We want our own arm for the machine-loading cells we rent to small machine shops: a six-axis collaborative arm with a camera at the wrist and two parallel grippers, so one takes the finished part out of the chuck and the other puts the blank in. About 1,000 a year. They come back to us every few months, crashed, splashed with coolant and refitted with somebody else's tool, so our own workshop has to be able to change one damaged joint, from a small set of spares.

It has to carry 12 kg at the flange, tool included, at 1300 mm from the shoulder axis. Base and shoulder should turn at 100°/s or more and the wrist at 130°/s. The parts weigh up to 1.5 kg each, are 30 to 100 mm across, and go back in place within 0.2 mm. The renter must be able to reset the grippers for another width himself. People work beside it without a fence, so it must stop when it bumps someone. If the power goes, the load may sink 30 mm at most, and a technician must be able to free any joint without power. IP54, and under 45 kg complete so two people can lift it in.

The cell's frame takes four M10 bolts on a 128 mm square; its top is open around the arm, so close that against chips. The control box is a separate job: it gives 48 V DC at up to 30 A, a field bus and USB in one cable. The cell has air at 6 bar. Tool face is ISO 9409-1-50-4-M6, plus two M8 sockets with 24 V, 1.5 A between them. Parts and assembly should stay under $9,000 an arm.

# The design

**What the shoulder has to hold**

The hard case is the arm stretched out level with 12 kg on the flange. The load alone gives 12 × 9.81 × 1.3 = 153 N·m at the shoulder. I estimate the arm's own weight beyond it at another 122 N·m, so J2 must hold 275 N·m continuously.

Accuracy settles the gear. At 1300 mm, 0.2 mm is 0.5 arc minute. A planetary gear with one minute of backlash already loses 0.38 mm, so every joint gets a strain-wave gear and a second encoder on the output side. That one reads 20 bits, or 0.008 mm at full reach.

The reach divides into 636.1 mm of upper arm, 557.9 mm of forearm and 106 mm of wrist. A forked elbow would keep the links in one plane, but the forearm couldn't fold back beside the upper arm. I set the joints side by side and step the forearm back 129.7 mm. The two tubes then pass with 129.7 − 55 − 42.5 = 32 mm between them. A hand can still be caught there, and the contact tests must cover it. They must also give the speed and torque to which the controller holds J3 while the arm folds.

**Six joints from three modules**

Six tailored joints would be lighter, but the workshop wants few spares. I use one large module for J1 and J2, a medium one for J3 and a small one for J4 to J6.

The large motor gives 3.6 N·m, and 3.6 × 121 × 0.7 = 305 N·m after the gear. The gear itself limits the rating to 281. The medium module gives 140 N·m and the small one 38. With the load 50 mm beyond the flange and the wrist at its worst angle, J3 needs about 127 N·m, J4 26 and J5 21; J6 needs 6 with the load 50 mm off its axis. J1 sees no gravity upright; there the torque goes into acceleration.

One crossed-roller bearing per joint takes thrust, side load and tilt. At J1 a peak of 353 N·m across its 114 mm parting circle is a couple of 3.1 kN. Ten M6 screws on a 63 mm radius hold the large seam; the worst one sees 2 × 353 / (10 × 0.063) = 1.1 kN, against about 9 kN of preload (class 8.8). The forearm's root carries the elbow's moment on a small flange, so it has twelve M4 where the other small seams have eight M3.

Torque sensors would feel a bump more finely, but six of them work against the cost aim. I judge contact from motor current and accept a coarser threshold. Beside people the controller therefore keeps to speeds at which measured bumps stay within ISO/TS 15066, which may lengthen the cycle.

**Stopping without power**

A friction brake holds at any angle, but it needs a disc pack and a strong magnet in each joint. The 30 mm of permitted sinking allows something cheaper: a sprung pin that drops between the six teeth of a star on the motor shaft. One tooth pitch is 60/121 = 0.5° at J2, or 11 mm at full reach. J3 adds 7 mm and the wrist about 2 mm. The star is clamped by a spring and slips, to spare the gear in a fast stop. On the large joint it slips at about 5 N·m, against 275/121 = 2.3 N·m from the load; the gear's losses add to what the arm can put on it before that, so its momentary limit must cover 5 × 121 / 0.7 = 864 N·m.

At a stop the drives brake first. Half a second later the control box opens separate lines for brake coils and gate drivers, and no turning motor can feed those.

**Castings where the shape is, tubes where the length is**

A large housing milled from solid would start as a block of 156 × 152 × 176 mm, 11 kg of aluminium, mostly turned into chips. At 1,000 to 3,000 of each size a year a metal die pays, so the housings are A356, gravity die cast on sand cores and machined at the fits. The bolting rings are the thick places; on the large and medium housings they get risers. The base, elbow, upper arm foot and end housing are A356 castings too. The base's thick places have no such feeding, so the first castings must be cut open and checked.

The arms are 6061-T6 tubes, Ø110 × 4 and Ø85 × 3. At the bored ends the peak joint torques give 11 and 12 MPa, and about three times that at the pin holes, against a fatigue strength of 97; stiffness sets the sizes. Welding would soften and warp them, so they are bonded on spigots and pinned. Covers and trims are moulded PC-ABS, and the seam bands are rubber. A 4 mm stainless plate closes the cell's top, with the base bolts passing through it into the frame. A 2 mm rubber sheet, bonded on it, closes its notch round the leads.

**Two grippers at one chuck**

Grippers side by side would push the waiting part at the machine too. Splayed 90° apart, one works while the other points away. They sit 57 mm off the flange's axis, opposite the camera.

Each has an oval piston that pulls two steel jaws through a 40° wedge. Closing force is 0.6 × 678 = 407 N, and the wedge raises it to 485 N over both jaws. After friction I expect about 340 N, still to be measured. At a friction coefficient of 0.15 that holds 51 N, against 15 N for a 1.5 kg part. A hand caught by a jaw would feel 170 N, over the 140 N of ISO/TS 15066, so the jaws need a guard. The jaws open 8 mm each, from a 27 mm gap to 43 mm. For wider parts the fingers move along a row of holes at 12.5 mm pitch, located by centring sleeves. Moving one finger alone fills the steps between, with the part 6 mm off centre.

**Leads through the joints, hose outside**

Power, data and the camera's cable run from joint to joint through a hollow tube in each. Slack turns in the base and end module share the twist of J1 and J6. The wrist's grommets leave an 11.6 mm bore, and a 6 mm hose beside four twisting leads would crowd it. Hose and tool cable therefore hang outside under three straps, where a torn one is changed without opening the arm.

Gears, bearings, motors, encoders, solenoids, seals, camera, valves and connectors are bought.

**Building and mending it**

Each motor is built on the bench, then the joint is closed round it, run and calibrated. The base goes down first and the modules are joined outward, with the leads plugged in on the way. Camera, covers and tool come last.

To part a joint, the workshop pulls the rubber band aside and turns the hexagon screws with a thin spanner. On the output side those screws are captive under the bearing, so a joint is changed whole.

**Check against the request**

The model doesn't yet have the changes called for here: it lacks the release knobs, the check valves with their bleeds, the jaw guard, the seals at the bolted faces and in the plate's bend slot, and the larger converter, and it still has the camera's cable over the pin's tail.

- **12 kg at 1300 mm:** to be confirmed by weighing the first arm. On estimated masses J2 needs 275 of its 281 N·m, for a load centred within 50 mm of the flange; 5% more arm weight would use up that margin, and the forearm would have to get lighter. With the wrist turned to the longest lever, 1389 mm, I get 284 N·m, so the controller keeps out of poses that ask J2 for more than 281. Out in the fingers at full stretch it carries about 8 kg.
- **Speed:** missed in part. Base and shoulder turn at 120°/s and the wrist at 150°/s or more, but at full load and reach only 78 N·m is left for acceleration, so getting to speed takes about a second, and so does stopping on the way down. Half a second stops half the speed, so the controller holds the shoulder to about 60°/s when it lowers such a load, short of the 100°/s asked. This stays open: either the box waits nearly a second, which delays the power cut at every stop, or J2 needs more peak torque.
- **Parts of 1.5 kg, 30 to 100 mm:** widths met, and the renter resets them with two M5 screws a finger; grip to be tested. A valve with a spring return could open a gripper when the current fails, so the valves have two solenoids each and keep their position. Holding a part when the air fails is missed: each closing port needs a piloted check valve with a bleed, and its place beside the centre block and the way of its pilot line have to be worked out. How long the trapped air holds a part is to be tested.
- **0.2 mm, and stopping on contact:** to be tested; the jaws pinch too hard until they have their guard.
- **Sinking under 30 mm:** from rest about 20 mm from the teeth, plus the fall while the pins drop; to be tested. If the power fails while a full load is lowered at 60°/s, the clutch slips up to some 80 mm more. The buyer must say whether the limit covers that; if so, lowering must be slower.
- **Freeing a joint:** met for a technician's work, by pulling the pin's tail, but missed for someone trapped: the cover's three or four screws come off first, and that is too slow. Each cover needs a sealed knob that pulls the pin from outside and lets it drop back when released. Its seal, its hold on the tail and a new way for the camera's cable, whose plugs lie right over the tail, have to be worked out; the arm must be held up meanwhile.
- **IP54:** to be tested. Covers have O-rings, turning seams have rubber lips and the arms' fixed seams have squeezed rubber beads. The bolted faces between joints, at the arm flanges and at the tool flange are bare and need O-rings or sealant. Coolant can crack PC-ABS and acrylic, so covers and window must be soaked in it while screwed down.
- **Under 45 kg:** met, 38.3 kg by estimate.
- **Joint change and spares:** met, three modules.
- **Frame bolts, air and tool face:** met. The sockets' supply trips at 1.6 A, but its 1.5 A converter also feeds the 1 W status ring and leaves them 1.46 A: missed, until a larger one is fitted.
- **Supply:** missed as asked. Main power stays within 30 A, but the control box must add three fused 48 V lines and one of 24 V, and the cell must give 24 V for the valves.
- **Frame's top closed against chips:** met within the plate's 241 × 284 mm once the 4 × 12 mm slot at its bend is filled with sealant; the size of the frame's opening must still be asked. The plate alone would leave a 72 mm notch open for hose and cables. The rubber sheet covers it out to the plate's edge, laps 10 mm over its sides and 4 mm toward the base, and leaves less than 1 mm round each lead. Two cuts from its edge let the cables in with their plugs on; the hose is pushed through. The plate has no spare holes.
- **$9,000:** not costed; parts and assembly must be priced before release. Shared modules, cast housings, pin brakes and the missing torque sensors serve it.

design.py (build123d, millimetres) builds the pieces and their assembly, and ends with product, the parts list, where each made piece names the folder of its shop programs. Part 1 of 4:

FILE: design.py
"""Six-axis collaborative arm (12 kg, 1300 mm) with a wrist camera and twin parallel grippers."""

import math
from functools import cache
from typing import NamedTuple

from build123d import *


# ---- Axes
SHOULDER_HEIGHT = 165.2
SHOULDER_OFFSET = 180
UPPER_ARM = 636.1
FOREARM = 557.9
FOREARM_STEP = 129.7
WRIST = 106
FLANGE_REACH = 113.15
POSE = (-33.4, -33.5, 97.4, 20.7, 88.3, 10.4)
TRAVEL = (270, 180, 166, 180, 180, 270)  # each way
SPEED = (120, 120, 180, 150, 150, 180)
PAYLOAD = 12

# ---- Fits, on the radius
PLAY = 0.02
GRIP = 0.01
BOND = 0.05
PILOT = (0.01, 1.2)  # the spigots that centre gear, output bearing and motor on each other: play, deep
LEAD = 0.5  # lead-in chamfer
TUBE_SEAT = 0.5  # the cable tubes are so much thicker in their press seat
BAND_STRETCH = 0.011  # the rubber bands
BAND_SEAT = 2.5  # on the arm flanges
BAND_PRESS = 0.3  # their lips and beads are so much longer than their room
BAND_LIP = (1.5, 1.1, 0.9)  # on the turning seams: long, thick at its root and at its tip
PITCH = {2: 0.4, 2.5: 0.45, 3: 0.5, 4: 0.7, 5: 0.8, 6: 1, 8: 1.25, 10: 1.5}
CLEAR = {2: 2.4, 2.5: 2.9, 3: 3.4, 4: 4.5, 5: 5.5, 6: 6.6, 8: 9, 10: 11}
CAP_HEAD = {2: (3.8, 1.5), 2.5: (4.5, 2), 3: (5.5, 2.5), 4: (7, 3), 5: (8.5, 4), 6: (10, 5), 10: (16, 8)}  # ISO 4762: across, key
HEX_HEAD = {3: (5.5, 2), 4: (7, 2.8), 5: (8, 3.5), 6: (10, 4)}  # ISO 4017: across flats, high
BUTTON_HEAD = {3: (5.7, 1.65, 2), 6: (10.5, 3.3, 4)}  # ISO 7380: across, high, key

# ---- Joint modules. z runs from the output to the cover, x to the side port
LIP_WALL = 3.2
LIP_GAP = 0.5
LIP_DROP = 7  # the housing's lip ends so far under the cover's top
CORD = 1.5  # O-rings
GROOVE = 2
COVER_SEAL = (2, 2.65)  # cord, groove
GEAR_SEAL = (1, 1.3, 0.75)  # on the gear's bolted faces: cord, and its groove's width and depth
SEAL_WASHER = (3.2, 7, 0.5)  # under the screws that pass a cover: bore, outside, thick
NOTCH = (7.4, 5)  # the covers' screw notches: wide, deep
BULKHEAD = 8.5
WEB = 5
BEARING_WIDTH = 7
BOARD = 1.6
SPACER = (10, 8)  # under and over the encoder plate
ENCODER_PLATE = 3
TUBE_BEARING = 4  # wide
PLATE_LIP = 0.6  # that bearing stops on it
TUBE_STEP = 0.4  # the shoulder that the output encoder ring stops on
BEARING_CLAMP = (2, 0.1, 2.5, 2.8)  # on the motor's front bearing: thick, how far the bearing stands proud, its screws from the bore, its rim from the screws
CLAMP_SCREWS = (2, 6, 3)  # thread, length, count
PRELOAD = 0.5  # room for the wave washer behind the floating rear bearing
RATCHET = 2
RATCHET_TEETH = 6
TOOTH = 8.5  # long
CLUTCH_SPRING = (3, 1.8)  # free and fitted
RING_HUB = 1.5  # the motor encoder ring, between the spring and the retaining ring
CLIP = (1, 1.1)  # the retaining ring and its groove, wide
SHAFT_FLAT = 0.6
BRAKE_STROKE = 2.5
SOLENOID = (-6, 9.5)  # its nose and its back, from its bracket's top
BRAKE_BRACKET = (37, 2.5, 3)  # half its angle, how far its open side lies in the solenoid's bore, room under it for the star
BRAKE_DOWELS = (10, (15, -15))  # long, angles
PLATE_DOWELS = (18, (75, 195))
DOWEL_SEAT = 5  # in the bulkhead
PIN_TAIL = (1, 2, 19)  # the brake pin's tail, which is pulled to free an axis by hand: radius, its knob's radius, top
HEAD_SCREWS = 5.5
SPACER_ANGLES = (60, 180, 300)
RIM_DOWEL_ANGLES = (0, 120)
HEAD_ANGLE = 120
LEAD_ANGLE = 240
LEAD_NOTCH = 9
DATA_CABLE = 3
ARM_CORE = 3  # the power cores in the upper arm, 2.5 mm2
FORK = (5, 3, 3)  # the cable fork: over the board, thick, width of its tines
COUPLER = (3, 11)  # the camera cable's plug and socket in each joint: radius, long
REPEATER = (5, 30)  # in its place in the first joint
HEAT_BAR = (38, 8, 6, 12)  # under the transistors: long, wide, high, its screws from the middle
HEAT_PAD = 1.2
SHAFT_NECK = 4


class Brake(NamedTuple):
    """A pin brake's solenoid."""
    across: float
    pin: float
    ears: float  # their screws from its axis
    ear: tuple  # wide, thick
    screw: float
    watts: float


BRAKE = Brake(across=11, pin=4, ears=8.5, ear=(8, 2), screw=2.5, watts=2)
HEAVY_BRAKE = Brake(across=16, pin=6, ears=11.5, ear=(12, 2.5), screw=3, watts=4)


class Module:
    """The sizes of one joint module, and the levels that follow from them."""

    def __init__(self, name, **sizes):
        self.name = name
        vars(self).update(sizes)
        self.seat = self.out + self.ring + self.hub  # the rigid ring stands here
        self.race = self.seat + self.spline  # the output bearing
        self.hat = self.race + self.roller  # the flexspline's brim
        self.case = self.hat + self.brim  # the motor case
        self.wave = (self.seat + 2, self.seat + 2 + self.generator)
        self.bearing = self.case + 1.5
        self.clamp = self.bearing + BEARING_WIDTH
        self.stator = self.clamp + BEARING_CLAMP[0] + 1
        self.rim = self.stator + self.motor + 1.5  # the motor case meets the bulkhead
        self.wheel = self.rim + BULKHEAD + 0.5
        self.ring_seat = self.wheel + RATCHET + CLUTCH_SPRING[1]  # the motor encoder ring
        self.clip = self.ring_seat + RING_HUB
        self.plate = self.rim + BULKHEAD + SPACER[0]
        self.shoulder = self.plate + PLATE_LIP + TUBE_BEARING + 0.2  # on the cable tube, clear of its bearing
        self.tube_end = self.plate + ENCODER_PLATE + 6
        self.board = self.plate + ENCODER_PLATE + SPACER[1]
        self.lip = self.top - LIP_DROP
        self.groove = self.lip - 3
        self.case_circle = (self.stator_r + self.case_r) / 2
        self.spacer_circle = self.case_r - 4
        self.cover_circle = self.top_r - 6
        self.pin_circle = self.wheel_r - 1.5
        self.clamp_circle = self.bearings[0][1] + BEARING_CLAMP[2]
        self.brim_r = (self.race_r[1], self.gear_r - 1.2)

    def skin(self, z):
        """The barrel's radius."""
        return self.r - (self.r - self.top_r) * max(z - self.taper, 0) / (self.top - self.taper)


LARGE = Module(
    "Large", r=76, top_r=71.5, taper=20, top=99.5, crown=7, front=-80, neck=(73, 3), wall=4.5, cover_wall=2.3, seal_root=68.25,
    port=80, port_r=75, port_depth=15, blend=(8, 40), trim_low=(21, 56.5, 82.5), trim_high=(42.5, 65, 86), cover_angles=(45, 135, 225, 315),
    out=-100, ring=10, ring_r=75, hub=4, pilot=54, spigot=3, seam=(6, 20, 10, 63), seam_start=0, dowel=(5, 12, 18), socket=16, arm_screw=20,
    gear_r=71, spline_r=56, flex_r=41, race_r=(44, 57), spline=14, roller=24, brim=4, generator=12, ratio=121, play=0.05, gear_seals=(54, 59.5),
    ring_screws=(5, 40, 16, 50), case_screws=(5, 20, 12, 66), wave_screws=(4, 20, 4, 25), rim_screws=(6, 20), rim_dowels=(6, 12, 51.5), case_flange=6,
    tube=(13, 15), shaft=(17, 20, 22, 22.5, 25), bearings=(("6809", 29), ("6808", 26), ("6706", 18.5)), seal=(31, 7), clip_r=(19, 21.5),
    stator_r=47, gap_r=29, motor=52, case_r=58, wheel_r=37.5, tooth=(13, 3, 6), brake=HEAVY_BRAKE, brake_screw=30, pins=4, encoder_r=27,
    core=4, motor_lead=2.6, lead_hole=9, plug_hole=(24, 44.5), plug=22, motor_socket=-48, bridge=-35,
    arm_ring=(11, 72.5), arm_gap=13.5, arm_band=(69, 72.3, 70.5), sleeve=(60, 22), pin_angle=270,
    rated=281, peak=353, gear="size 32, high torque, 120:1", winding="94 x 26, 48 V, 3.6 N m at 20 A rms, 2450 rpm", amps=24, clutch=650, tube_seal=4,
    grams=dict(spline=420, flex=260, generator=300, inner=640, outer=900, stator=800, rotor=190))
MEDIUM = Module(
    "Medium", r=60, top_r=57, taper=0, top=78, crown=6, front=-63, neck=(56.5, 3), wall=4.2, cover_wall=2.1, seal_root=53.75,
    port=65, port_r=57.5, port_depth=14, blend=(6, 30), trim_low=(1, 42, 63.5), trim_high=(25, 49.5, 66.5), cover_angles=(45, 135, 225, 315),
    out=-81, ring=9, ring_r=58, hub=3, pilot=43, spigot=3, seam=(5, 20, 10, 50), seam_start=0, dowel=(4, 10, 18), socket=13.5, arm_screw=20,
    gear_r=55, spline_r=44, flex_r=32, race_r=(34, 44.5), spline=12, roller=21, brim=3, generator=10, ratio=101, play=0.03, gear_seals=(42, 46),
    ring_screws=(4, 35, 16, 38.5), case_screws=(4, 16, 12, 51), wave_screws=(3, 16, 4, 20), rim_screws=(5, 16), rim_dowels=(5, 12, 42.5), case_flange=5,
    tube=(11, 12.5), shaft=(13, 15, 17, 17.5, 20), bearings=(("6807", 23.5), ("6806", 21), ("6705", 16)), seal=(25, 5), clip_r=(14.3, 16.4),
    stator_r=38, gap_r=23.5, motor=40, case_r=47, wheel_r=32, tooth=(13, 3, 6), brake=HEAVY_BRAKE, brake_screw=30, pins=4, encoder_r=21,
    core=2.2, motor_lead=2.1, lead_hole=8, plug_hole=(16, 37.5), plug=17, motor_socket=-35.5, bridge=-25.8,
    arm_ring=(11, 57.3), arm_gap=12.5, arm_band=(55, 57.3, 57), sleeve=(53, 22), pin_angle=270,
    rated=140, peak=157, gear="size 25, high torque, 100:1", winding="76 x 26, 48 V, 2 N m at 14 A rms, 3050 rpm", amps=16, clutch=470, tube_seal=4,
    grams=dict(spline=200, flex=120, generator=150, inner=330, outer=450, stator=450, rotor=110))
SMALL = Module(
    "Small", r=44, top_r=42, taper=-2, top=61, crown=5, front=-47, neck=(41.4, 1.5), wall=3.4, cover_wall=1.6, seal_root=39.25,
    port=47, port_r=42.5, port_depth=11, blend=(5, 24), trim_low=(-1, 30, 46), trim_high=(15, 35.5, 48.8), cover_angles=(45, 165, 285),
    out=-59, ring=4.5, ring_r=43, hub=2, pilot=32, spigot=2.5, seam=(3, 10, 8, 36.5), seam_start=22.5, dowel=(3, 8, 0), socket=10.5, arm_screw=14,
    gear_r=40, spline_r=31.5, flex_r=22, race_r=(23.5, 31.5), spline=6.5, roller=17, brim=2.5, generator=6, ratio=101, play=0.03, gear_seals=(29.5, 32.5),
    ring_screws=(3, 25, 8, 27), case_screws=(3, 14, 8, 36.5), wave_screws=(2, 10, 4, 14), rim_screws=(3, 14), rim_dowels=(3, 8, 28.75), case_flange=4.5,
    tube=(6.5, 7.5), shaft=(8.2, 10, 12, 12.5, 14), bearings=(("6805", 18.5), ("6804", 16), ("6702", 10.5)), seal=(17.5, 4), clip_r=(9.5, 11.2),
    stator_r=25, gap_r=15.5, motor=20, case_r=32.5, wheel_r=23.5, tooth=(8, 2.5, 4), brake=BRAKE, brake_screw=25, pins=3, encoder_r=14.5,
    core=2.2, motor_lead=1.4, lead_hole=6, plug_hole=(15, 26), plug=15.5, motor_socket=-25, bridge=-18.3,
    arm_ring=(7, 42.5), arm_gap=10, arm_band=(41.2, 42.6, 42.6), sleeve=(40, 20), pin_angle=90,
    rated=38, peak=54, gear="size 17, 100:1", winding="50 x 14, 48 V, 0.54 N m at 3.8 A rms, 3050 rpm", amps=5.5, clutch=150, tube_seal=3,
    grams=dict(spline=65, flex=45, generator=45, inner=140, outer=210, stator=110, rotor=30))
# The forearm's root carries the elbow's moment: it has the small seam's outside, with more and larger screws
ROOT = Module(**{**vars(SMALL), "name": "Root", "seam": (4, 14, 12, 36.5), "seam_start": 15, "dowel": (4, 10, 0), "socket": 11})
# seam and the other screw sets: thread, length, count, circle radius. shaft: bore, rear seat, rotor seat, front seat, seal track.
# rated: the lesser of motor x ratio x 0.7 and what the gear bears on average (281, 140, 39). peak: the controller's limit, at "amps" in the motor.
# winding: 0.18, 0.143 and 0.142 N m an ampere. At the joints' top speeds the line voltage peaks at 37 V, which leaves 11 V of the rail for resistance and inductance.
# bearings: the motor's front and rear one, and the cable tube's. clip_r: groove and outside of the retaining ring. tooth: wide at the root and at the tip, fillet.
# The seam screws are captive on an output flange, and run out of their threads under the output bearing: 10, 11 and 5.5 mm in a room of 15, 12.5 and 7.5. arm_screw: their length on an arm flange.
# gear_seals: bore radius of the O-rings on the rigid ring and on the brim. brake_screw: length of the two rim screws that hold the brake's bracket too. pins: the dowels on the bulkhead.
# core: a power core in the cable tube, over its insulation: 4 or 1 mm2. plug: how high over the board the leads leave the angled power and motor plugs.
# plug_hole: the motor's plug passes the bulkhead here; diameter, from the axis. motor_socket, bridge: y of that socket and of the row of transistors.
# clutch: the wave spring's force. The ratchet then slips at 5, 2.8 and 0.6 N m, three times what arm and payload bring to the motor shaft after the gear's losses.
# trim_low, trim_high: the trim band's edges at the back, the side and the port. blend: its run along the barrel at the crotch, and more at 45 degrees.

# The drive boards' sockets: angle, and radius as a share of the board's
SOCKETS = {"brake": (19, 0.85), "port data": (44, 0.6), "port power": (-36, 0.62), "motor encoder": (92, 0.82), "output encoder": (92, 0.6),
           "tube data": (152, 0.8), "tube power": (208, 0.68), "arm power": (-18, 0.8)}  # the last is on the large board, behind the fuse for elbow and wrist
SOCKET_HEIGHT = 8  # the small sockets, with their plugs

# ---- Mounting plate and base
PLATE = 4
PLATE_TOP = 54
PLATE_BEND = 5
PLATE_X = (-116, 125)
PLATE_Y = (-180, 104)
PLATE_EAR = (-162, -168)
PLATE_WINDOW = (-60, 12, -108)
STAND_SCREWS = ((-82, -170), (82, -170), (84, -70))
PLATE_SHEET = (10, 4, 2, 0.2)  # the rubber over the window: its lap at the sides and toward the base, thick, its cuts' width
PLATE_LEADS = ((-42.2, -159, 10, 7.4, 12), (7.2, -170, 3.2, 3, 7), (-24.6, -146.2, 4.3, 3.5, -33))  # arm cable, tool cable and hose slant through it: place, half axes, angle
SKIRT_SCREW = (76, 36)
FOOT_R = 101.5
FOOT = 15
BASE_HEIGHT = SHOULDER_HEIGHT + LARGE.out
BASE_WALL = 6
BASE_BOLTS = 64
BASE_PINS = (90, 57, 6, 12)  # radius, angle, diameter and length of two locating pins
PIN_SLOT = (8, 6.04)  # long and wide: the second pin stands in a slot that points at the first
BASE_SEAL = (98, 2, 3, 1.5)  # an O-ring under the foot: bore radius, cord, and its groove's width and depth
BASE_POCKET = (103, 26)  # its centre from the axis, radius
BASE_BLENDS = (6, 3)  # round the inlet's boss, and on the pockets' edges
INLET = (36, 99, 22, 25)  # height, face from the axis, boss radius, thread

# ---- Arms
UPPER_FOOT = ((0, 70.5), (20, 65.3), (45, 61), (72, 57.6), (102, 55.5))  # along, radius
FOOT_PIN_R = 67.2  # the foot's radius at its pin
UPPER_TUBE = (55, 4)  # radius, and the wall
UPPER_HEAD = (101.5, 57, 56.2)  # long, radius at the elbow and at the tube
LAP = 25  # the bonded spigots in the tube
ARM_WALL = 4
FORE_TUBE = (42.5, 3)  # radius, and the wall
ELBOW_RISE = 74
ELBOW_WALL = 4
LAP_BORE = 51.4  # the tube's ends are bored true
LAP_R = LAP_BORE - 0.1
ARM_PIN = (4, 10, 11)  # clocks and locks each bonded joint, flush and painted on the arm's far side: diameter, long, from the joint's edge
ELBOW_DROP = FOREARM_STEP + MEDIUM.out
STRAP = (22, 1.5)

# ---- End module. z runs from the sixth joint to the tool, x to the camera
END_R = 43
END_BARREL = 36
END_LENGTH = FLANGE_REACH + SMALL.out
LIGHT_RING = (40.5, 3)
FLANGE_RIM = 46
FLANGE_SCREWS = (4, 16, 4, 36)
FLANGE_START = 60
FLANGE_DOWEL = (3, 8, 105)  # diameter, long, angle
ISO_BOSS, ISO_RECESS, ISO_CIRCLE, ISO_PIN = 31.5, (15.75, 6), 25, 6  # ISO 9409-1-50-4-M6
TOOL_PORTS = (90, 135)
TOOL_PORT_LEVEL = 16
IO_BOARD = (29.5, 25)  # radius and screw circle
COIL = (13.5, 16, 18.8)  # radii at which the two power cores and the data cable coil behind the sixth joint
CAMERA_X = 75.5
POD_SEAM = 39.5
POD_FACE = 107
POD_REAR = ((-11, 70, 6, 9), (-9, 70.5, 12.5, 19), (-4, 72, 19, 27), (4, 73.5, 24.5, 31.5), (14, 75, 27.5, 33.4), (27, CAMERA_X, 28.5, 34), (POD_SEAM, CAMERA_X, 28.5, 34))  # z, centre, half height, half width
POD_FRONT = (24.5, 32)
POD_RIM = (99, 0.25)  # the seam round the light module: level, step
POD_FULLNESS = 3.8
POD_DRAFT = 0.03
POD_WALL = 2
POD_WEB = 97  # carries the light
POD_SEAL = (POD_SEAM + 2.2, 0.3, 1.15)  # the O-ring in the shell: level, and the gaps to the spigot and to its groove's root
POD_NECK = (20, 32, 28)  # centre, long, wide
FLUTE = (53.5, 29.5, 11, 48)  # x, y, radius, starts at
WINDOW = 3
WINDOW_INSET = 1.9
WINDOW_GASKET = (1, 0.8, 3.15)  # free, squeezed, and its ledge's inner edge from the outside
LIGHT_OPENING = 17  # the LEDs shine through the smoked window; the black gasket masks it outside this radius
WINDOW_BOSS = 4.6
WINDOW_SCREWS = ((93.5, 18.5), (93.5, -18.5), (56.5, 13), (56.5, -13))
LENS = (10, 13)
FINDER = (86.5, 23.5, 4.5)
LIGHT_SCREWS = ((CAMERA_X + 11, 11), (CAMERA_X - 11, -11))
LIGHT_INSERT = (3, 4, 6.5)  # outside, long, its boss
CAMERA = (28, 76, 94)  # its body: square, back, front
MOUNT = (77.5, 18, 54, 8.5, 4)  # a bridge on the end housing carries it: middle, long, wide, leg, table
MOUNT_PITCH = 4.5  # screws and dowels from its middle
MOUNT_SCREWS, MOUNT_DOWELS, CAMERA_SCREWS, CAMERA_DOWELS = ([(MOUNT[0] + side * x, side * y) for side in (1, -1)] for y in ((MOUNT[2] - MOUNT[3]) / 2, 10.5) for x in (MOUNT_PITCH, -MOUNT_PITCH))
MOUNT_DOWEL, CAMERA_DOWEL = (3, 8), (2, 6)
MOUNT_LEAD = 9  # the camera's plug passes here
LED_BOARD = 20.5
BUTTONS = (73, (8, 25), 34.5)  # x, z, pad from the middle
BRACKET = 3
BRACKET_LEVEL = POD_SEAM + 4.5
BRACKET_SCREWS = ((65, 21.5), (65, -21.5), (90, 21.5), (90, -21.5))
TAB = (51.5, 53, 8)  # outer face, screw level, screw pitch
EXTENDER = (62, 96, 17)  # from, to and half width
EXTENDER_SCREWS = ((92, 13), (92, -13), (66, 13))
TAB_POINTS = [(-TAB[2], 0), (0, 0), (TAB[2], 0)]
LED_SOCKET = (CAMERA_X, -17.5)
BRACKET_BEND = 3
BRACKET_SIZE = (96, 26, 13, 6)  # far edge, half width, the tab's half width, its reach past the screws
BRACKET_WINDOW = (77, 16, 20)

# ---- Tool. z runs out of the tool flange, x to the camera
ADAPTER = 10
ADAPTER_WING = (-28, -78, 54)
SPLAY = 45
GRIPPER_X = -57
GRIPPER_SEAT = 46
BLOCK_SCREWS = ((-50, 22), (-50, -22), (-69, 22), (-69, -22))
BLOCK_DOWELS = (5, 12, ((-60, 36), (-60, -36)))
SLEEVE = (7, 5.3, 3, 1.6)  # centring sleeves under carriers and fingers: outside, bore, long, depth of a seat
VALVES = (26, 30, (12, 56))  # high, wide, from and to
VALVE_SCREWS = (17, 51)
# The gripper. z runs from its seat to the fingers, x with the jaws, drawn shut
BODY = (96, 42, 49)
BODY_FOOT = (63, 21)
BODY_SCREWS = (26, 16, 41.5)
BODY_DOWELS = (4, 10, ((27.5, 0), (-27.5, 0)))
STROKE = 8
WEDGE_ANGLE = 40
PISTON_STROKE = STROKE / math.tan(math.radians(WEDGE_ANGLE))
OPENING = (2.5, 7.5)
END_PLATE = (46, 3, 0.5)  # long, thick, gasket
END_SCREWS = (15, 15.5)
CYLINDER = (32, 28)
PISTON = 6.5
CYLINDER_Z = (END_PLATE[1] + END_PLATE[2], END_PLATE[1] + END_PLATE[2] + PISTON + PISTON_STROKE)
ROD = 4
AIR_PORTS = (20, 9)
WEDGE = (23.5, 37, 9.5, 11.5)  # bottom, top, half length at the top, wide
WEDGE_GUIDE = (5, 25, 34.5, 0.03)  # two ribs that run in the body and take a single jaw's pull: thick, over both, top, play
HOOK = (3, 3.2, 6)  # flange, groove, web
JAW = (0.5, 40, 30, 46.8, 52)  # inner and outer end; bottom, step, top
JAW_CORE = 14.5
RIB = (3.25, 4.8, 30, (32.4, 37.2, 42))  # high, pitch, flank angle, levels; flanks for a 60 degree cutter
GUIDE_PLAY = 0.02  # on each flank; the jaws are cut from tempered bar in place of being hardened and form ground
GUIDE_RELIEF = (0.6, 0.15)  # beside the core, and at the ribs' tips and the floor
JAW_SCREWS = (19, 35)
LID = (24, 38, 2)
LID_SCREWS = (8, 15.5)
SWITCH_SLOT = (2.5, 3, 3.5, 42)  # from the middle, wide, deep, long
SWITCH = (16, 13, 7.5)  # long, its level (the middle of the magnet's travel), its screw from the middle
CARRIER = (12.5, 42, -9, 16)  # block from and to, its edge, thick
BAR = (2, 89.5, 6, 15)  # from and to, its edge, wide
BAR_HOLES = (8.5, 12.5, 7)
FINGER = (13.5, 15, 60, 20)  # gripping face, square, long, foot high
PAD = (30, 2)
BLANK = (19, 22)
BLOCK_BOTTOM = GRIPPER_X - BODY[1] / 2
BLOCK_BORE = (36, 22)  # level and diameter of a lightening bore
SIDE_HOLES = (27, 25)
FOOT_HOLES = (14, 6)
BODY_EDGE = 0.8
NAME_PLATE = ((25, 37), (25, 8), 0.4)  # its recess: place, size, deep
WEDGE_POCKET = (48.5, 12.4, WEDGE[0])  # its floor stops the closing stroke
ROD_SEAL = ((CYLINDER_Z[1] + WEDGE_POCKET[2]) / 2, ROD + 1.2)
MOUTH = (20, 1.5)  # the cylinder's lead-in for the piston's seal: angle, long
AIR_SLOT = (7, 3, 1.2)  # in the end plate, leads the opening air under the piston: long, wide, deep
AIR_CUT = (-12.5, 7.5, 1.5)  # opens the closing air's way under the cylinder's ceiling: x, radius, high
HOOK_PLAY = 0.08
ROD_END = CYLINDER_Z[0] + PISTON - 1
MAGNET = ((SWITCH_SLOT[0], -10), 4, 4)  # under the switch's slot, 9 from its sensor, where it gives 7 mT: place, diameter, thick
PISTON_PLAY = 0.1
PISTON_GLAND = 1.2
GASKET = 0.6
CARRIER_TOP = JAW[4] + CARRIER[3]
BAR_Y = BAR[2] + BAR[3] / 2
SUNK_M5 = 5.4
FINGER_SCREWS = [BAR_HOLES[0] + k * BAR_HOLES[1] - FINGER[0] for k in (1, 2)]
FINGER_SEAT = FINGER[3] - SUNK_M5
PAD_SEAT = 1.2
FITTING = 14
VALVE_PORTS = ((28, 8), (40, 8))  # along, across


# ---- Drawing aids
X, Y, Z = (1, 0, 0), (0, 1, 0), (0, 0, 1)
UP, DOWN = Z, (0, 0, -1)


def broken(points):
    """The corners of an outline. A third number is a chamfer."""
    out = []
    for k, (u, v, *size) in enumerate(points):
        for other in (points[k - 1], points[(k + 1) % len(points)]) if size else ():
            share = size[0] / math.hypot(other[0] - u, other[1] - v)
            out.append((u + (other[0] - u) * share, v + (other[1] - v) * share))
        out += [] if size else [(u, v)]
    return out


def outline(points, plane=Plane.XY):
    corners = broken(points)
    turn = sum(a[0] * b[1] - a[1] * b[0] for a, b in zip(corners, corners[1:] + corners[:1]))
    with BuildSketch(plane) as sketch:
        Polygon(*(corners if turn > 0 else corners[::-1]), align=None)
    return sketch.sketch


def section(points):
    """Half the section of a round piece, as (radius, z)."""
    return outline(points, Plane.XZ)


def band(r0, r1, z0, z1):
    return section([(r0, z0), (r1, z0), (r1, z1), (r0, z1)])


def discs(points, r, plane):
    with BuildSketch(plane) as sketch:
        with Locations(*points):
            Circle(r)
    return sketch.sketch


def polar(r, angle):
    return (r * math.cos(math.radians(angle)), r * math.sin(math.radians(angle)))


def circle_of(count, r, start=0):
    return [polar(r, start + 360 * k / count) for k in range(count)]


def four(x, y):
    return [(x, y), (-x, y), (-x, -y), (x, -y)]


def level(z):
    return Plane.XY.offset(z)


def under(z):
    """A face that looks down; its y is turned round."""
    return Plane((0, 0, z), (1, 0, 0), (0, 0, -1))


class Holes(NamedTuple):
    """Like holes in one face. kind: through, blind, flat, sink, tap, tap through, ream, ream flat, ream through."""
    face: Plane
    points: list
    d: float
    depth: float
    kind: str = "through"
    pitch: float = 0

    @property
    def lead(self):
        return self.pitch or PITCH[self.d]

    @property
    def drill(self):
        if "tap" in self.kind:
            return round(self.d - self.lead + 0.001, 2 if self.d <= 3 else 1)
        return round(self.d - 0.2, 1) if "ream" in self.kind else self.d

    @property
    def drilled(self):
        return self.depth + (2 * self.lead if self.kind == "tap" else 0.8 if self.kind == "ream" else 0)


def bores(table):
    """The room that a table of holes takes."""
    rooms = []
    for h in table:
        r, core = h.d / 2, h.drill / 2
        points = [(0, 0), (r, 0)] + ([] if h.kind == "sink" else [(r, -h.depth)])
        if h.kind in ("tap", "ream"):
            points += [(core, -h.depth), (core, -h.drilled)]
        points += [(0, -r if h.kind == "sink" else -h.drilled - (core * math.tan(math.radians(20)) if h.kind in ("tap", "ream", "blind") else 0))]
        with BuildPart() as room:
            revolve(section(points), Axis.Z)
        rooms += [h.face.location * Pos(*p) * room.part for p in h.points]
    return rooms


def lead_in(face, r):
    """The chamfer at the mouth of a bore."""
    with BuildPart() as cone:
        revolve(section([(0, 0), (r + LEAD, 0), (r - LEAD, -2 * LEAD), (0, -2 * LEAD)]), Axis.Z)
    return face.location * cone.part


def seam_points(s):
    return circle_of(s.seam[2], s.seam[3], s.seam_start)


def seam_taps(s, face, through=False):
    """The tapped holes and the dowel hole that take a flange of this size."""
    depth = s.port_depth if through else s.seam[1] - s.ring + 1.5 * PITCH[s.seam[0]] + 0.25
    return [Holes(face, seam_points(s), s.seam[0], depth, "tap through" if through else "tap"),
            Holes(face, [polar(s.seam[3], s.dowel[2])], s.dowel[0], s.dowel[1] / 2 + 1, "ream")]


def seam_holes(s, z, thick):
    return [Holes(level(z), seam_points(s), CLEAR[s.seam[0]], thick), Holes(level(z), [polar(s.seam[3], s.dowel[2])], s.dowel[0] + 0.02, thick, "ream through")]


def port_face(s):
    return Plane((s.port, 0, 0), (0, 1, 0), (1, 0, 0))


# ---- Joint housings, trims and covers
def blend(s):
    """The flowing neck from the side port onto the barrel."""
    rings, sink = [], 0.3
    for t in (0, 0.16, 0.32, 0.48, 0.64, 0.8, 0.96):
        points = []
        for y, z in circle_of(32, s.port_r):
            run = z / s.port_r * (s.blend[0] + s.blend[1] * (y / s.port_r) ** 2)
            corner, end = (math.sqrt((s.skin(h) - sink) ** 2 - y * y) for h in (z, z + run))
            points.append(((1 - t) ** 2 * s.port + 2 * t * (1 - t) * corner + t * t * end, y, z + t * t * run))
        rings.append(points)
    rings.append([(0, y, z) for y, z in circle_of(32, s.port_r * 0.6)])
    wires = [Wire([Edge.make_spline(points, periodic=True, parameters=list(range(33)))]) for points in rings]
    faces = [*Shell.make_loft(wires[:-1]).faces(), *Shell.make_loft(wires[-2:], ruled=True).faces(), Face(wires[0]), Face(wires[-1])]
    return Solid(Shell(faces)).fix()


def above(s, edge, lift=0, draft=0):
    """All that lies above one of the trim band's slanted edges."""
    back, side, port = edge
    far, slope, sag = s.r + 25, (port - back) / (2 * s.r), ((back + port) / 2 - side) / s.r ** 2
    ends = [(x, side + lift + slope * x + sag * far ** 2) for x in (-far, far)]
    with BuildPart() as room:
        with BuildSketch(Plane.XZ) as sketch:
            with BuildLine():
                Bezier(ends[0], (0, side + lift - sag * far ** 2), ends[1])
                Polyline(ends[1], (far, s.top + 40), (-far, s.top + 40), ends[0])
            make_face()
        for way in (1, -1):
            extrude(sketch.sketch, far, dir=(0, way, -draft))
    return room.part


def lip_r(s, z):
    return s.skin(z) - s.cover_wall - LIP_GAP


@cache
def housing_outside(s):
    with BuildPart() as body:
        revolve(section([(0, s.front), (s.r, s.front), (s.r, s.taper), (s.top_r, s.top), (0, s.top)]), Axis.Z)
        add(blend(s))
        split(bisect_by=level(s.front), keep=Keep.TOP)
        add(above(s, s.trim_low, draft=0.03), mode=Mode.SUBTRACT)
        revolve(section([(0, s.taper - 4), (lip_r(s, s.taper) + 0.2, s.taper - 4), (lip_r(s, s.taper), s.taper), (lip_r(s, s.lip), s.lip), (0, s.lip)]), Axis.Z)
    return body.part


def ring_r(bore, outside):
    """Where a ball bearing's inner ring ends."""
    return bore + 0.32 * (outside - bore)


def bore_r(s, z):
    """The barrel's inside, from the bulkhead up."""
    return lip_r(s, s.taper) - LIP_WALL - (s.r - s.top_r) * (z - s.taper) / (s.top - s.taper)


def bulkhead_web(s):
    """Ties the bulkhead to the barrel, with fillets; the cables pass it on the port's side."""
    middle, wall = s.rim + BULKHEAD / 2, lambda z: bore_r(s, z) + 0.1
    low, high = middle - WEB / 2, middle + WEB / 2
    with BuildPart() as web:
        with BuildSketch(Plane.XZ) as sketch:
            Polygon((0, low), (wall(low), low), (wall(low - 2.5), low - 2.5), (s.r, low - 2.5), (s.r, high + 2.5), (wall(high + 2.5), high + 2.5), (wall(high), high), (0, high), align=None)
            fillet([v for v in sketch.vertices() if v.X > 1 and abs(v.Y - middle) < WEB / 2 + 1], 2)
        revolve(axis=Axis.Z)
        split(bisect_by=Plane.YZ.offset(s.case_r + 1), keep=Keep.BOTTOM)
    return web.part


@cache
def housing_room(s, stock=0):
    """The inside: gear bore, port, bulkhead with its bearing seat and cable window, and the cover screws' bosses."""
    start, shoulder, seat = s.front - s.neck[1] - 2, s.case + s.case_flange + 1, s.bearings[1][1] + GRIP
    inside, top = s.r - s.wall, s.rim + BULKHEAD
    lip = [(bore_r(s, z), z) for z in (s.taper - 3, s.lip + 2)]
    with BuildPart() as room:
        revolve(section([(0, start), (s.gear_r - stock, start), (s.gear_r - stock, shoulder - 2 * stock), (inside, shoulder + 2 * (inside - s.gear_r)), (inside, s.taper - 12), *lip, (0, s.lip + 2)]), Axis.Z)
        extrude(discs([(0, 0)], max(s.port_r - 6, s.seam[3] + s.seam[0] / 2 + 0.5), Plane.YZ), s.port - s.port_depth)
        extrude(discs([(0, 0)], s.pilot - stock, Plane.YZ), s.port + 2)
        add(bulkhead_web(s), mode=Mode.SUBTRACT)
        revolve(band(0, s.case_r, s.rim - stock, top + stock), Axis.Z, mode=Mode.SUBTRACT)
        clear, floor = ring_r(s.shaft[1], seat) + 1.2, s.rim + BEARING_WIDTH + PRELOAD
        if stock:
            revolve(band(0, clear - stock, s.rim - 2, top + 2), Axis.Z)
        else:
            revolve(section([(0, s.rim), (seat + LEAD, s.rim), (seat, s.rim + LEAD), (seat, floor), (clear, floor), (clear, top), (0, top)]), Axis.Z)
        extrude(discs([polar(s.cover_circle, a) for a in s.cover_angles], 3.2, level(s.lip - 9)), 12, mode=Mode.SUBTRACT)
    return room.part


def rim_dowel_points(s):
    """Two dowels take the joint's torque from the motor case, and let it go in one way only."""
    return [polar(s.rim_dowels[2], a) for a in RIM_DOWEL_ANGLES]


def brake_dowel_points(s):
    return [polar(s.case_circle, a) for a in BRAKE_DOWELS[1]]


def plate_dowel_points(s):
    return [polar(s.spacer_circle, a) for a in PLATE_DOWELS[1]]


def rim_points(s):
    """The first and the last hold the brake's bracket too."""
    return circle_of(6, s.case_circle, 30)


def housing_holes(s):
    top = level(s.rim + BULKHEAD)
    return [Holes(top, rim_points(s), CLEAR[s.rim_screws[0]], BULKHEAD),
            Holes(top, [polar(s.spacer_circle, a) for a in SPACER_ANGLES], 3, BULKHEAD, "tap through"),
            Holes(top, [polar(s.plug_hole[1], LEAD_ANGLE)], s.plug_hole[0], BULKHEAD),
            Holes(top, rim_dowel_points(s), s.rim_dowels[0] + 0.02, BULKHEAD, "ream through"),
            Holes(top, brake_dowel_points(s) + plate_dowel_points(s), s.pins, DOWEL_SEAT, "ream"),
            Holes(level(s.lip), [polar(s.cover_circle, a) for a in s.cover_angles], 3, 6.5, "tap"),
            *seam_taps(s, port_face(s), through=True)]


def make_housing(s):
    end = s.front - s.neck[1]
    with BuildPart() as housing:
        add(housing_outside(s))
        revolve(band(0, s.neck[0], end, s.front), Axis.Z)  # the seam band's seat
        add(housing_room(s), mode=Mode.SUBTRACT)
        add(lead_in(under(end), s.gear_r), mode=Mode.SUBTRACT)
        revolve(band(s.seal_root, s.r, s.groove - COVER_SEAL[1] / 2, s.groove + COVER_SEAL[1] / 2), Axis.Z, mode=Mode.SUBTRACT)
        add(lead_in(port_face(s), s.pilot), mode=Mode.SUBTRACT)
        add(bores(housing_holes(s)), mode=Mode.SUBTRACT)
    return housing.part


def make_trim(s):
    wall = s.cover_wall + 0.15
    with BuildPart() as trim:
        revolve(section([(s.r - wall, s.taper), (s.r, s.taper), (s.top_r, s.top), (s.top_r - wall, s.top)]), Axis.Z)
        add(above(s, s.trim_low, 0.15, 0.03), mode=Mode.INTERSECT)
        add(above(s, s.trim_high, -0.15), mode=Mode.SUBTRACT)
    return trim.part


def cover_body(s, inset):
    """The cover's outer form, drawn in by inset, with its sunk top and screw notches."""
    top, dish, start = s.top - inset, 0.8 * s.top_r + inset / 4, s.taper - inset
    with BuildPart() as body:
        with BuildSketch(Plane.XZ) as sketch:
            Polygon((0, start), (s.r - inset + (s.taper - start) * (s.r - s.top_r) / (s.top - s.taper), start), (s.skin(top) - inset, top), (dish + 0.5, top), (dish, top - 0.6), (0, top - 0.6), align=None)
            fillet(sketch.vertices().group_by(Axis.Y)[-1].sort_by(Axis.X)[-1], s.crown - inset)
        revolve(axis=Axis.Z)
        with BuildSketch(level(s.top - NOTCH[1] - 2 * inset / s.cover_wall)):
            for angle in s.cover_angles:
                with Locations(Rot(0, 0, angle) * Pos(s.cover_circle + 8, 0)):
                    SlotCenterToCenter(16, NOTCH[0] + 1.6 * inset)
        extrude(amount=10, taper=-2, mode=Mode.SUBTRACT)
    return body.part


def cover_holes(s):
    return [Holes(level(s.top - NOTCH[1]), [polar(s.cover_circle, a) for a in s.cover_angles], CLEAR[3], 2)]


def make_cover(s):
    with BuildPart() as cover:
        add(cover_body(s, 0))
        add(cover_body(s, s.cover_wall), mode=Mode.SUBTRACT)
        add(above(s, s.trim_high), mode=Mode.INTERSECT)
        add(bores(cover_holes(s)), mode=Mode.SUBTRACT)
    return cover.part


def band_bore(seat, wide, high):
    # A rubber band, stretched over its seat. The bore has its moulded size and the outside its fitted one
    bore = round((1 - BAND_STRETCH) * seat, 1)
    return [(bore, high), (bore, high - wide), (seat - 0.1, high - wide)]


def seam_band_profile(s):
    """Its lip runs, greased, on the output flange's face and shuts the spanner's slot."""
    (long, root, tip), face, r = BAND_LIP, s.out + s.ring, s.ring_r - LEAD - 0.1
    lip = [(s.neck[0] - 0.1, face + 2 * long), (r - root, face + long), (r - tip, face - BAND_PRESS), (r, face - BAND_PRESS), (r, face + long)]
    return [*lip, (s.ring_r + 0.3, face + long), (s.ring_r + 0.5, s.front), *band_bore(*s.neck, s.front)]


def make_seam_band(s):
    with BuildPart() as ring:
        revolve(section(seam_band_profile(s)), Axis.Z)
    return ring.part


# ---- Inside the joints
def flange_floor(s):
    return s.seat - s.wave_screws[0] + 0.5


def output_flange_profile(s):
    ring, low, dish = s.out + s.ring, s.out - s.spigot, s.ring_screws[3] - 1.5 * s.ring_screws[0]
    return [(s.tube[1] + TUBE_SEAT, s.out, 0.3), (dish - s.spigot, s.out), (dish, low), (s.pilot - s.play, low, LEAD), (s.pilot - s.play, s.out), (s.ring_r, s.out, LEAD), (s.ring_r, ring, LEAD),
            (s.spline_r, ring), (s.spline_r, s.seat), (s.flex_r + 0.2 - PLAY, s.seat), (s.flex_r + 0.2 - PLAY, s.seat + 1.2, 0.3), (s.flex_r - 2, s.seat + 1.2),
            (s.flex_r - 2, flange_floor(s)), (s.tube[1] + TUBE_SEAT, flange_floor(s), 0.3)]


def output_flange_holes(s):
    d, _, count, r = s.ring_screws
    return [*seam_holes(s, s.out + s.ring, s.ring), Holes(level(s.seat), circle_of(count, r), d, s.seat - s.out + s.spigot, "tap through")]


def make_output_flange(s):
    with BuildPart() as flange:
        revolve(section(output_flange_profile(s)), Axis.Z)
        add(bores(output_flange_holes(s)), mode=Mode.SUBTRACT)
    return flange.part


def cable_tube_profile(s):
    (bore, r), seat = s.tube, s.tube[1] + TUBE_SEAT + 2 * GRIP
    return [(bore, s.out - 1.5), (seat + 1, s.out - 1.5), (seat + 1, s.out), (seat, s.out), (seat, flange_floor(s) - 0.5), (r, flange_floor(s) + 0.5),
            (r, s.shoulder, 0.15), (r - TUBE_STEP, s.shoulder), (r - TUBE_STEP, s.tube_end, 0.3), (bore, s.tube_end)]


def make_cable_tube(s):
    """Steel, hardened and ground where the wave generator's seal runs on it."""
    with BuildPart() as tube:
        revolve(section(cable_tube_profile(s)), Axis.Z)
    return tube.part


def shaft_collar(s):
    return s.wave[0] + s.wave_screws[1] + 0.5


def shaft_neck(s):
    """The taps for the wave generator's screws run out here, and so does the grinding wheel."""
    return s.wave_screws[3] - s.wave_screws[0] / 2 - 0.3


def motor_shaft_profile(s):
    bore, rear, rotor, front, track = s.shaft
    start, end, collar, neck = s.wave[1] - 3, s.plate - 1.5, s.wave_screws[3] + s.wave_screws[0] + 0.5, shaft_neck(s)
    return [(bore, start, 0.3), (rear - PLAY, start, LEAD), (rear - PLAY, s.wave[1]), (collar, s.wave[1], 0.3), (collar, shaft_collar(s), 0.3),
            (neck, shaft_collar(s)), (neck, shaft_collar(s) + SHAFT_NECK), (track, shaft_collar(s) + SHAFT_NECK), (track, s.bearing, LEAD),
            (front + GRIP / 2, s.bearing), (front + GRIP / 2, s.bearing + BEARING_WIDTH - 1), (rotor - PLAY, s.bearing + BEARING_WIDTH), (rotor - PLAY, s.rim, LEAD),
            (rear + GRIP / 2, s.rim), (rear + GRIP / 2, end, LEAD), (bore, end, 0.3)]


def motor_shaft_holes(s):
    d, _, count, r = s.wave_screws
    return [Holes(under(s.wave[1]), circle_of(count, r), d, shaft_collar(s) - s.wave[1], "tap through")]


def make_motor_shaft(s):
    with BuildPart() as shaft:
        revolve(section(motor_shaft_profile(s)), Axis.Z)
        revolve(band(s.clip_r[0], s.shaft[2], s.clip + CLIP[0] - CLIP[1], s.clip + CLIP[0]), Axis.Z, mode=Mode.SUBTRACT)
        with Locations((s.shaft[1] - SHAFT_FLAT, 0, s.ring_seat - 1)):  # drives the encoder ring
            Box(5, 30, 20, align=(Align.MIN, Align.CENTER, Align.MIN), mode=Mode.SUBTRACT)
        add(bores(motor_shaft_holes(s)), mode=Mode.SUBTRACT)
    return shaft.part


def front_clear(s):
    """Shoulder and clamp touch the front bearing's outer ring only."""
    return ring_r(s.shaft[3], s.bearings[0][1]) + 1.2


def motor_case_profile(s):
    seal, seat, nose, floor = s.seal[0], s.bearings[0][1] - GRIP / 2, s.case - s.seal[1], s.clamp - BEARING_CLAMP[1]
    clear, flange = front_clear(s), s.case + s.case_flange
    spigot, low = s.brim_r[0] - PILOT[0], s.case - PILOT[1]
    return [(seal, nose, LEAD), (seal + 3, nose, LEAD), (seal + 3, low), (spigot, low, 0.3), (spigot, s.case), (s.gear_r - s.play, s.case, 0.3), (s.gear_r - s.play, flange, LEAD), (s.case_r, flange), (s.case_r, s.rim, LEAD),
            (s.stator_r, s.rim, LEAD), (s.stator_r, s.stator), (s.stator_r - 1, s.stator), (s.stator_r - 1, floor), (seat, floor, LEAD), (seat, s.bearing), (clear, s.bearing),
            (clear, s.case), (seal, s.case)]


def clamp_points(s):
    return circle_of(CLAMP_SCREWS[2], s.clamp_circle, 30)


def motor_case_holes(s):
    d, _, count, r = s.case_screws
    depth = s.brake_screw - SPACER[0] - BULKHEAD + 2 * PITCH[s.rim_screws[0]]
    return [Holes(under(s.case), circle_of(count, r, 180 / count), CLEAR[d], s.case_flange), Holes(level(s.rim), rim_points(s), s.rim_screws[0], depth, "tap"),
            Holes(level(s.rim), rim_dowel_points(s), s.rim_dowels[0], s.rim_dowels[1] / 2, "ream"),
            Holes(level(s.clamp - BEARING_CLAMP[1]), clamp_points(s), CLAMP_SCREWS[0], CLAMP_SCREWS[1] - 1, "tap")]


def make_motor_case(s):
    with BuildPart() as case:
        revolve(section(motor_case_profile(s)), Axis.Z)
        add(bores(motor_case_holes(s)), mode=Mode.SUBTRACT)
        with Locations(Pos(0, 0, s.rim) * Rot(0, 0, LEAD_ANGLE) * Pos(s.case_circle, 0)):  # the motor's leads leave here
            Box(20, s.lead_hole, 2 * LEAD_NOTCH, mode=Mode.SUBTRACT)
    return case.part


def bearing_clamp_holes(s):
    top = level(BEARING_CLAMP[0])
    return [Holes(top, clamp_points(s), CLEAR[CLAMP_SCREWS[0]], BEARING_CLAMP[0]), Holes(top, clamp_points(s), 2.3 * CLAMP_SCREWS[0], 0, "sink")]


def make_bearing_clamp(s):
    """Clamps the front bearing's outer ring on its shoulder, warm or cold, against the wave generator's thrust of up to 220 N."""
    with BuildPart() as clamp:
        revolve(band(front_clear(s), s.clamp_circle + BEARING_CLAMP[3], 0, BEARING_CLAMP[0]), Axis.Z)
        add(bores(bearing_clamp_holes(s)), mode=Mode.SUBTRACT)
    return clamp.part


def make_ratchet_wheel(s):
    """The pin stops the star dead while the rotor slips. At full speed it brings 0.65 J (wrist: 0.12), which on a pin of 20 kN/mm
    is a blow of 3.9 kN (1.7) and 800 MPa at the teeth's roots; the steel yields at 1250."""
    hub, root, tip = s.wheel_r - TOOTH, s.tooth[0] / 2, s.tooth[1] / 2
    with BuildPart() as wheel:
        with BuildSketch() as sketch:
            Circle(hub)
            with PolarLocations(0, RATCHET_TEETH, start_angle=180 / RATCHET_TEETH):
                Polygon((hub - 1, -root), (s.wheel_r, -tip), (s.wheel_r, tip), (hub - 1, root), align=None)
            fillet([v for v in sketch.vertices() if abs(math.hypot(v.X, v.Y) - hub) < 0.01 and abs(v.Y) > 0.01], s.tooth[2])
            Circle(s.shaft[1] + 0.2, mode=Mode.SUBTRACT)
        extrude(amount=RATCHET)
    return wheel.part


def brake_sector(x, r, angle, plane=Plane.XY):
    """What lies beyond x, within an angle to each side of the brake."""
    slope = math.tan(math.radians(angle))
    return outline([(x, -slope * x), (r, -slope * r), (r, slope * r), (x, slope * x)], plane)


def brake_bracket_outline(s):
    with BuildSketch() as sketch:
        add(brake_sector(s.pin_circle - s.brake.across / 2 + BRAKE_BRACKET[1], s.case_r + 1, BRAKE_BRACKET[0]))
        Circle(s.case_r, mode=Mode.INTERSECT)
    return sketch.sketch


def brake_bracket_holes(s):
    top, brake = level(SPACER[0]), s.brake
    return [Holes(under(0), rim_points(s)[::5], CLEAR[s.rim_screws[0]], SPACER[0]), Holes(under(0), brake_dowel_points(s), s.pins + 0.02, BRAKE_DOWELS[0] - DOWEL_SEAT + 0.3, "ream"),
            Holes(top, [(s.pin_circle, y) for y in (brake.ears, -brake.ears)], brake.screw, SPACER[0], "tap through")]

def make_brake_bracket(s):
    """Reaches over the star and grips the solenoid's nose. Two dowels lead the blow into the bulkhead, past the encoders."""
    bore = s.brake.across / 2 + PLAY
    with BuildPart() as bracket:
        extrude(brake_bracket_outline(s), SPACER[0])
        revolve(band(0, s.wheel_r + 0.7, 0, BRAKE_BRACKET[2]), Axis.Z, mode=Mode.SUBTRACT)
        extrude(discs([(s.pin_circle, 0)], bore, Plane.XY), SPACER[0], mode=Mode.SUBTRACT)
        add([lead_in(Plane((s.pin_circle, 0, SPACER[0])), bore), *bores(brake_bracket_holes(s))], mode=Mode.SUBTRACT)
    return bracket.part


def deck(s, bore):
    """The outline of encoder plate and drive board: a flat for the through cables, notches for the motor's and encoders' leads."""
    with BuildSketch() as sketch:
        Circle(s.case_r)
        with Locations((s.case_r - 2, 0)):
            Rectangle(10, s.r, align=(Align.MIN, Align.CENTER), mode=Mode.SUBTRACT)
        for angle in (HEAD_ANGLE, LEAD_ANGLE):
            with Locations(Rot(0, 0, angle) * Pos(s.case_r + 1, 0)):
                RectangleRounded(2 * s.lead_hole + 4, s.lead_hole + 1, 2, mode=Mode.SUBTRACT)
        with Locations(*[polar(s.spacer_circle, a) for a in SPACER_ANGLES]):
            Circle(1.6, mode=Mode.SUBTRACT)
        Circle(bore, mode=Mode.SUBTRACT)
    return sketch.sketch


def head_place(s):
    return Rot(0, 0, HEAD_ANGLE) * Pos(s.encoder_r + 3, 0)


def heat_bar_screws(y=0):
    return [(x, y) for x in (HEAT_BAR[3], -HEAT_BAR[3])]


def encoder_plate_holes(s):
    face = level(ENCODER_PLATE)
    return [Holes(face, plate_dowel_points(s), s.pins + 0.02, ENCODER_PLATE, "ream through"),
            Holes(face, [tuple((head_place(s) * Pos(0, y)).position)[:2] for y in (HEAD_SCREWS, -HEAD_SCREWS)], CLEAR[2], ENCODER_PLATE),
            *([] if s is SMALL else [Holes(face, heat_bar_screws(s.bridge), CLEAR[3], ENCODER_PLATE)])]


def plate_lip_r(s):
    return ring_r(s.tube[1], s.bearings[2][1]) + 1.2


def encoder_plate_outline(s, bore):
    """It stands clear of the brake all round."""
    with BuildSketch() as sketch:
        add(deck(s, bore))
        add(brake_sector(s.pin_circle - s.brake.across / 2 - 0.7, s.case_r + 1, BRAKE_BRACKET[0] + 3), mode=Mode.SUBTRACT)
    return sketch.sketch


def make_encoder_plate(s):
    """Carries both read heads and the cable tube's bearing, so that the output ring runs true over its head. Two dowels keep the joint's zero."""
    seat = s.bearings[2][1] - GRIP / 2
    with BuildPart() as plate:
        extrude(encoder_plate_outline(s, plate_lip_r(s)), ENCODER_PLATE)
        revolve(band(0, seat, PLATE_LIP, ENCODER_PLATE), Axis.Z, mode=Mode.SUBTRACT)
        add([lead_in(level(ENCODER_PLATE), seat), *bores(encoder_plate_holes(s))], mode=Mode.SUBTRACT)
    return plate.part


def heat_bar_holes():
    return [Holes(level(HEAT_BAR[2]), heat_bar_screws(), 3, HEAT_BAR[2], "tap through")]


def make_heat_bar():
    """Leads the transistors' 7 W through a pad into the encoder plate, and by its spacers into the casting."""
    with BuildPart() as bar:
        Box(*HEAT_BAR[:3], align=(Align.CENTER, Align.CENTER, Align.MIN))
        add(bores(heat_bar_holes()), mode=Mode.SUBTRACT)
    return bar.part


def make_drive_board(s):
    with BuildPart() as board:
        extrude(deck(s, s.tube[1] + 0.5), BOARD)
        extrude(discs([(s.pin_circle, 0)], PIN_TAIL[1] + 0.5, Plane.XY), BOARD, mode=Mode.SUBTRACT)
    return board.part


def lane(core, k):
    """The four through cables lie side by side: 0 V, 48 V, camera, data."""
    widths = [d + 0.2 for d in (core, core, DATA_CABLE, DATA_CABLE)]
    return sum(widths[:k]) + (widths[k] - sum(widths)) / 2


def make_cable_fork(s):
    """Holds the through cables where they leave the tube, so that their twist doesn't reach the plugs."""
    (_, thick, tine), widest, side = FORK, max(s.core, DATA_CABLE), 1 if s.core < DATA_CABLE else -1
    with BuildPart() as fork:
        with BuildSketch():
            RectangleRounded(widest + 2 * tine, 2 * (lane(s.core, 3) + tine) + DATA_CABLE, tine)
            with Locations((-s.spacer_circle / 2, 0)):
                SlotCenterToCenter(s.spacer_circle, 2 * tine)
            with Locations((-s.spacer_circle, 0)):
                Circle(1.6, mode=Mode.SUBTRACT)
            for k, d in ((0, s.core), (2, DATA_CABLE)):
                with Locations((0, (lane(s.core, k) + lane(s.core, k + 1)) / 2)):
                    SlotCenterToCenter(d + 0.2, d, rotation=90, mode=Mode.SUBTRACT)
            Rectangle(min(s.core, DATA_CABLE) - 0.4, 6, mode=Mode.SUBTRACT)
            with Locations((0, side * (lane(s.core, 3) + 4))):
                Rectangle(widest - 0.5, 10, mode=Mode.SUBTRACT)  # the thicker pair goes in last, and shuts the other in
        extrude(amount=thick)
    return fork.part


# ---- Bought parts of the joints
def gear_groove(bore_r, z, way):
    """For an O-ring in a face; way: to where the groove is sunk."""
    cord, wide, deep = GEAR_SEAL
    return band(bore_r + (cord - wide) / 2, bore_r + (cord + wide) / 2, *sorted((z, z + way * deep)))


def make_rigid_ring(s):
    """Its spigot centres it in the output bearing. The grease reaches its screws, so both O-rings lie outside them."""
    (d, _, count, r), bore, spigot = s.ring_screws, s.flex_r + 0.2, s.race_r[0] - PILOT[0]
    with BuildPart() as ring:
        revolve(section([(bore, s.seat), (s.spline_r, s.seat), (s.spline_r, s.race), (spigot, s.race), (spigot, s.race + PILOT[1], 0.3), (bore, s.race + PILOT[1])]), Axis.Z)
        for z, way in ((s.seat, 1), (s.race, -1)):
            revolve(gear_groove(s.gear_seals[0], z, way), Axis.Z, mode=Mode.SUBTRACT)
        add(bores([Holes(level(s.race), circle_of(count, r), CLEAR[d], s.spline)]), mode=Mode.SUBTRACT)
    return ring.part


def make_flexspline(s):
    d, _, count, r = s.case_screws
    brim, rim = s.brim_r
    with BuildPart() as hat:
        revolve(section([(s.flex_r - 0.6, s.wave[0]), (s.flex_r, s.wave[0]), (s.flex_r, s.hat), (rim, s.hat, 0.3), (rim, s.case), (brim, s.case),
                         (brim, s.hat + 0.6), (s.flex_r - 0.6, s.hat + 0.6)]), Axis.Z)
        revolve(gear_groove(s.gear_seals[1], s.case, -1), Axis.Z, mode=Mode.SUBTRACT)
        add(bores([Holes(level(s.case), circle_of(count, r, 180 / count), CLEAR[d], s.brim)]), mode=Mode.SUBTRACT)
    return hat.part


def make_wave_generator(s):
    d, _, count, r = s.wave_screws
    with BuildPart() as plug:
        revolve(band(s.shaft[1], s.flex_r - 0.7, *s.wave), Axis.Z)
        add(bores([Holes(level(s.wave[1]), circle_of(count, r), CLEAR[d], s.generator)]), mode=Mode.SUBTRACT)
    return plug.part


def ring_screw_seat(s):
    return s.hat - 1.5 - s.ring_screws[0] - 0.3


def make_roller_inner(s):
    d, _, count, r = s.ring_screws
    with BuildPart() as ring:
        revolve(band(*s.race_r, s.race, s.hat - 1.5), Axis.Z)
        add(bores([Holes(level(s.hat), circle_of(count, r), CLEAR[d], s.roller), Holes(level(s.hat), circle_of(count, r), CAP_HEAD[d][0] + 0.5, s.hat - ring_screw_seat(s), "flat")]), mode=Mode.SUBTRACT)
    return ring.part


def roller_taps(s):
    d, _, count, r = s.case_screws
    return [Holes(level(s.hat), circle_of(count, r, 180 / count), d, s.roller - 1, "tap through")]


def make_roller_outer(s):
    with BuildPart() as ring:
        revolve(band(s.race_r[1] + 0.05, s.gear_r - 2 * s.play, s.race + 1, s.hat), Axis.Z)
        revolve(band(s.brim_r[1] + PILOT[0], s.gear_r - 2 * s.play, s.hat, s.hat + PILOT[1]), Axis.Z)  # centres the flexspline's brim
        revolve(gear_groove(s.gear_seals[1], s.hat, -1), Axis.Z, mode=Mode.SUBTRACT)
        add(bores(roller_taps(s)), mode=Mode.SUBTRACT)
    return ring.part


def make_ring(r0, r1, z0, z1):
    with BuildPart() as ring:
        revolve(band(r0, r1, z0, z1), Axis.Z)
    return ring.part


def raceway(bore, outside, wide, play=0):
    """Where a bearing's rings part."""
    r, ball = ring_r(bore, outside) + play, 0.3 * (outside - bore)
    return [(r, 0), (r, wide / 2 - ball), (r + ball, wide / 2), (r, wide / 2 + ball), (r, wide)]


def make_inner_ring(bore, outside, wide=BEARING_WIDTH):
    with BuildPart() as ring:
        revolve(section([(bore, 0), *raceway(bore, outside, wide), (bore, wide)]), Axis.Z)
    return ring.part


def make_outer_ring(bore, outside, wide=BEARING_WIDTH):
    with BuildPart() as ring:
        revolve(section([(outside, 0), *raceway(bore, outside, wide, 0.05), (outside, wide)]), Axis.Z)
    return ring.part


def make_preload_washer(s):
    outside = s.bearings[1][1]
    return make_ring(outside - 2.5, outside - 0.2, s.rim + BEARING_WIDTH - 0.2, s.rim + BEARING_WIDTH + PRELOAD)


def shaft_seal(track, r, wide):
    with BuildPart() as seal:
        revolve(section([(track - 0.1, 1), (track + 1, 0.5), (track + 1.4, wide - 1), (r - 1, wide - 1), (r - 1, 0), (r, 0), (r, wide), (track + 0.5, wide)]), Axis.Z)
    return seal.part


def make_lip_seal(s):
    return shaft_seal(s.shaft[4], *s.seal)


def make_tube_seal(s):
    return shaft_seal(s.tube[1], s.shaft[1], s.tube_seal)


def make_stator(s):
    top = s.stator + s.motor
    with BuildPart() as stator:
        revolve(section([(s.gap_r + 1.5, s.stator), (s.stator_r - PLAY, s.stator), (s.stator_r - PLAY, top), (s.gap_r + 1.5, top), (s.gap_r, top - 3), (s.gap_r, s.stator + 3)]), Axis.Z)
    return stator.part


def make_rotor(s):
    bore, start, top = s.shaft[2], s.bearing + BEARING_WIDTH, s.stator + s.motor - 3
    with BuildPart() as rotor:
        revolve(section([(bore, start), (bore + 2, start), (bore + 2, s.stator + 3), (s.gap_r - 0.5, s.stator + 3), (s.gap_r - 0.5, top), (bore, top)]), Axis.Z)
    return rotor.part


def make_friction_washer(s):
    return make_ring(s.shaft[1] + 0.1, ring_r(s.shaft[1], s.bearings[1][1]), s.rim + BEARING_WIDTH, s.wheel)


def make_wave_spring(s):
    r0, r1, low, high, strip = s.shaft[1] + 0.3, s.shaft[1] + 3.5, s.wheel + RATCHET - 0.2, s.ring_seat, 0.6
    with BuildPart() as spring:
        revolve(band(r0, r1, low, high), Axis.Z)
        revolve(band(r0 + strip, r1, low + strip, high - strip), Axis.Z, mode=Mode.SUBTRACT)
    return spring.part


def make_motor_ring(s):
    """The clutch's spring presses its hub against the retaining ring, which lies in its recess."""
    bore, recess, top = s.shaft[1] + PLAY, s.clip_r[1] + 1.2, s.plate - 2.5
    with BuildPart() as ring:
        revolve(section([(bore, s.ring_seat), (s.encoder_r, s.ring_seat), (s.encoder_r, top), (recess, top), (recess, s.clip), (bore, s.clip)]), Axis.Z)
        with BuildSketch(level(s.ring_seat)):
            Circle(bore + 0.5)
            with Locations((bore - SHAFT_FLAT, 0)):
                Rectangle(50, 50, align=(Align.MAX, Align.CENTER), mode=Mode.SUBTRACT)
        extrude(amount=RING_HUB)
    return ring.part


def make_retaining_ring(s):
    with BuildPart() as ring:
        revolve(band(*s.clip_r, s.clip, s.clip + CLIP[0]), Axis.Z)
        with Locations((s.clip_r[1], 0, s.clip)):
            Box(10, 4, 4, mode=Mode.SUBTRACT)
    return ring.part


def make_output_ring(s):
    """It is pressed on, and drawn off, by its hub, which stops on the tube's shoulder and so sets the air gap."""
    bore, foot, low, top = s.tube[1] - TUBE_STEP - GRIP, s.shoulder, s.plate + ENCODER_PLATE + 2.5, s.tube_end - 0.8
    hub = ring_r(s.tube[1], s.bearings[2][1])
    with BuildPart() as ring:
        revolve(section([(bore, foot), (hub, foot), (hub, low), (s.encoder_r, low), (s.encoder_r, top), (bore, top)]), Axis.Z)
    return ring.part


def make_grommet(s):
    bore, r = s.tube
    with BuildPart() as grommet:
        revolve(section([(bore - 0.7, -4), (bore + 0.05, -4), (bore + 0.05, 0), (r - TUBE_STEP, 0), (r - TUBE_STEP, 1), (bore - 0.7, 1, 0.5)]), Axis.Z)
    return grommet.part


def make_read_head(hole):
    with BuildPart() as head:
        with Locations((-2, 0, 1)):
            Box(9, 16, 2)
        add(bores([Holes(level(2), [(0, HEAD_SCREWS), (0, -HEAD_SCREWS)], hole, 2)]), mode=Mode.SUBTRACT)
    return head.part
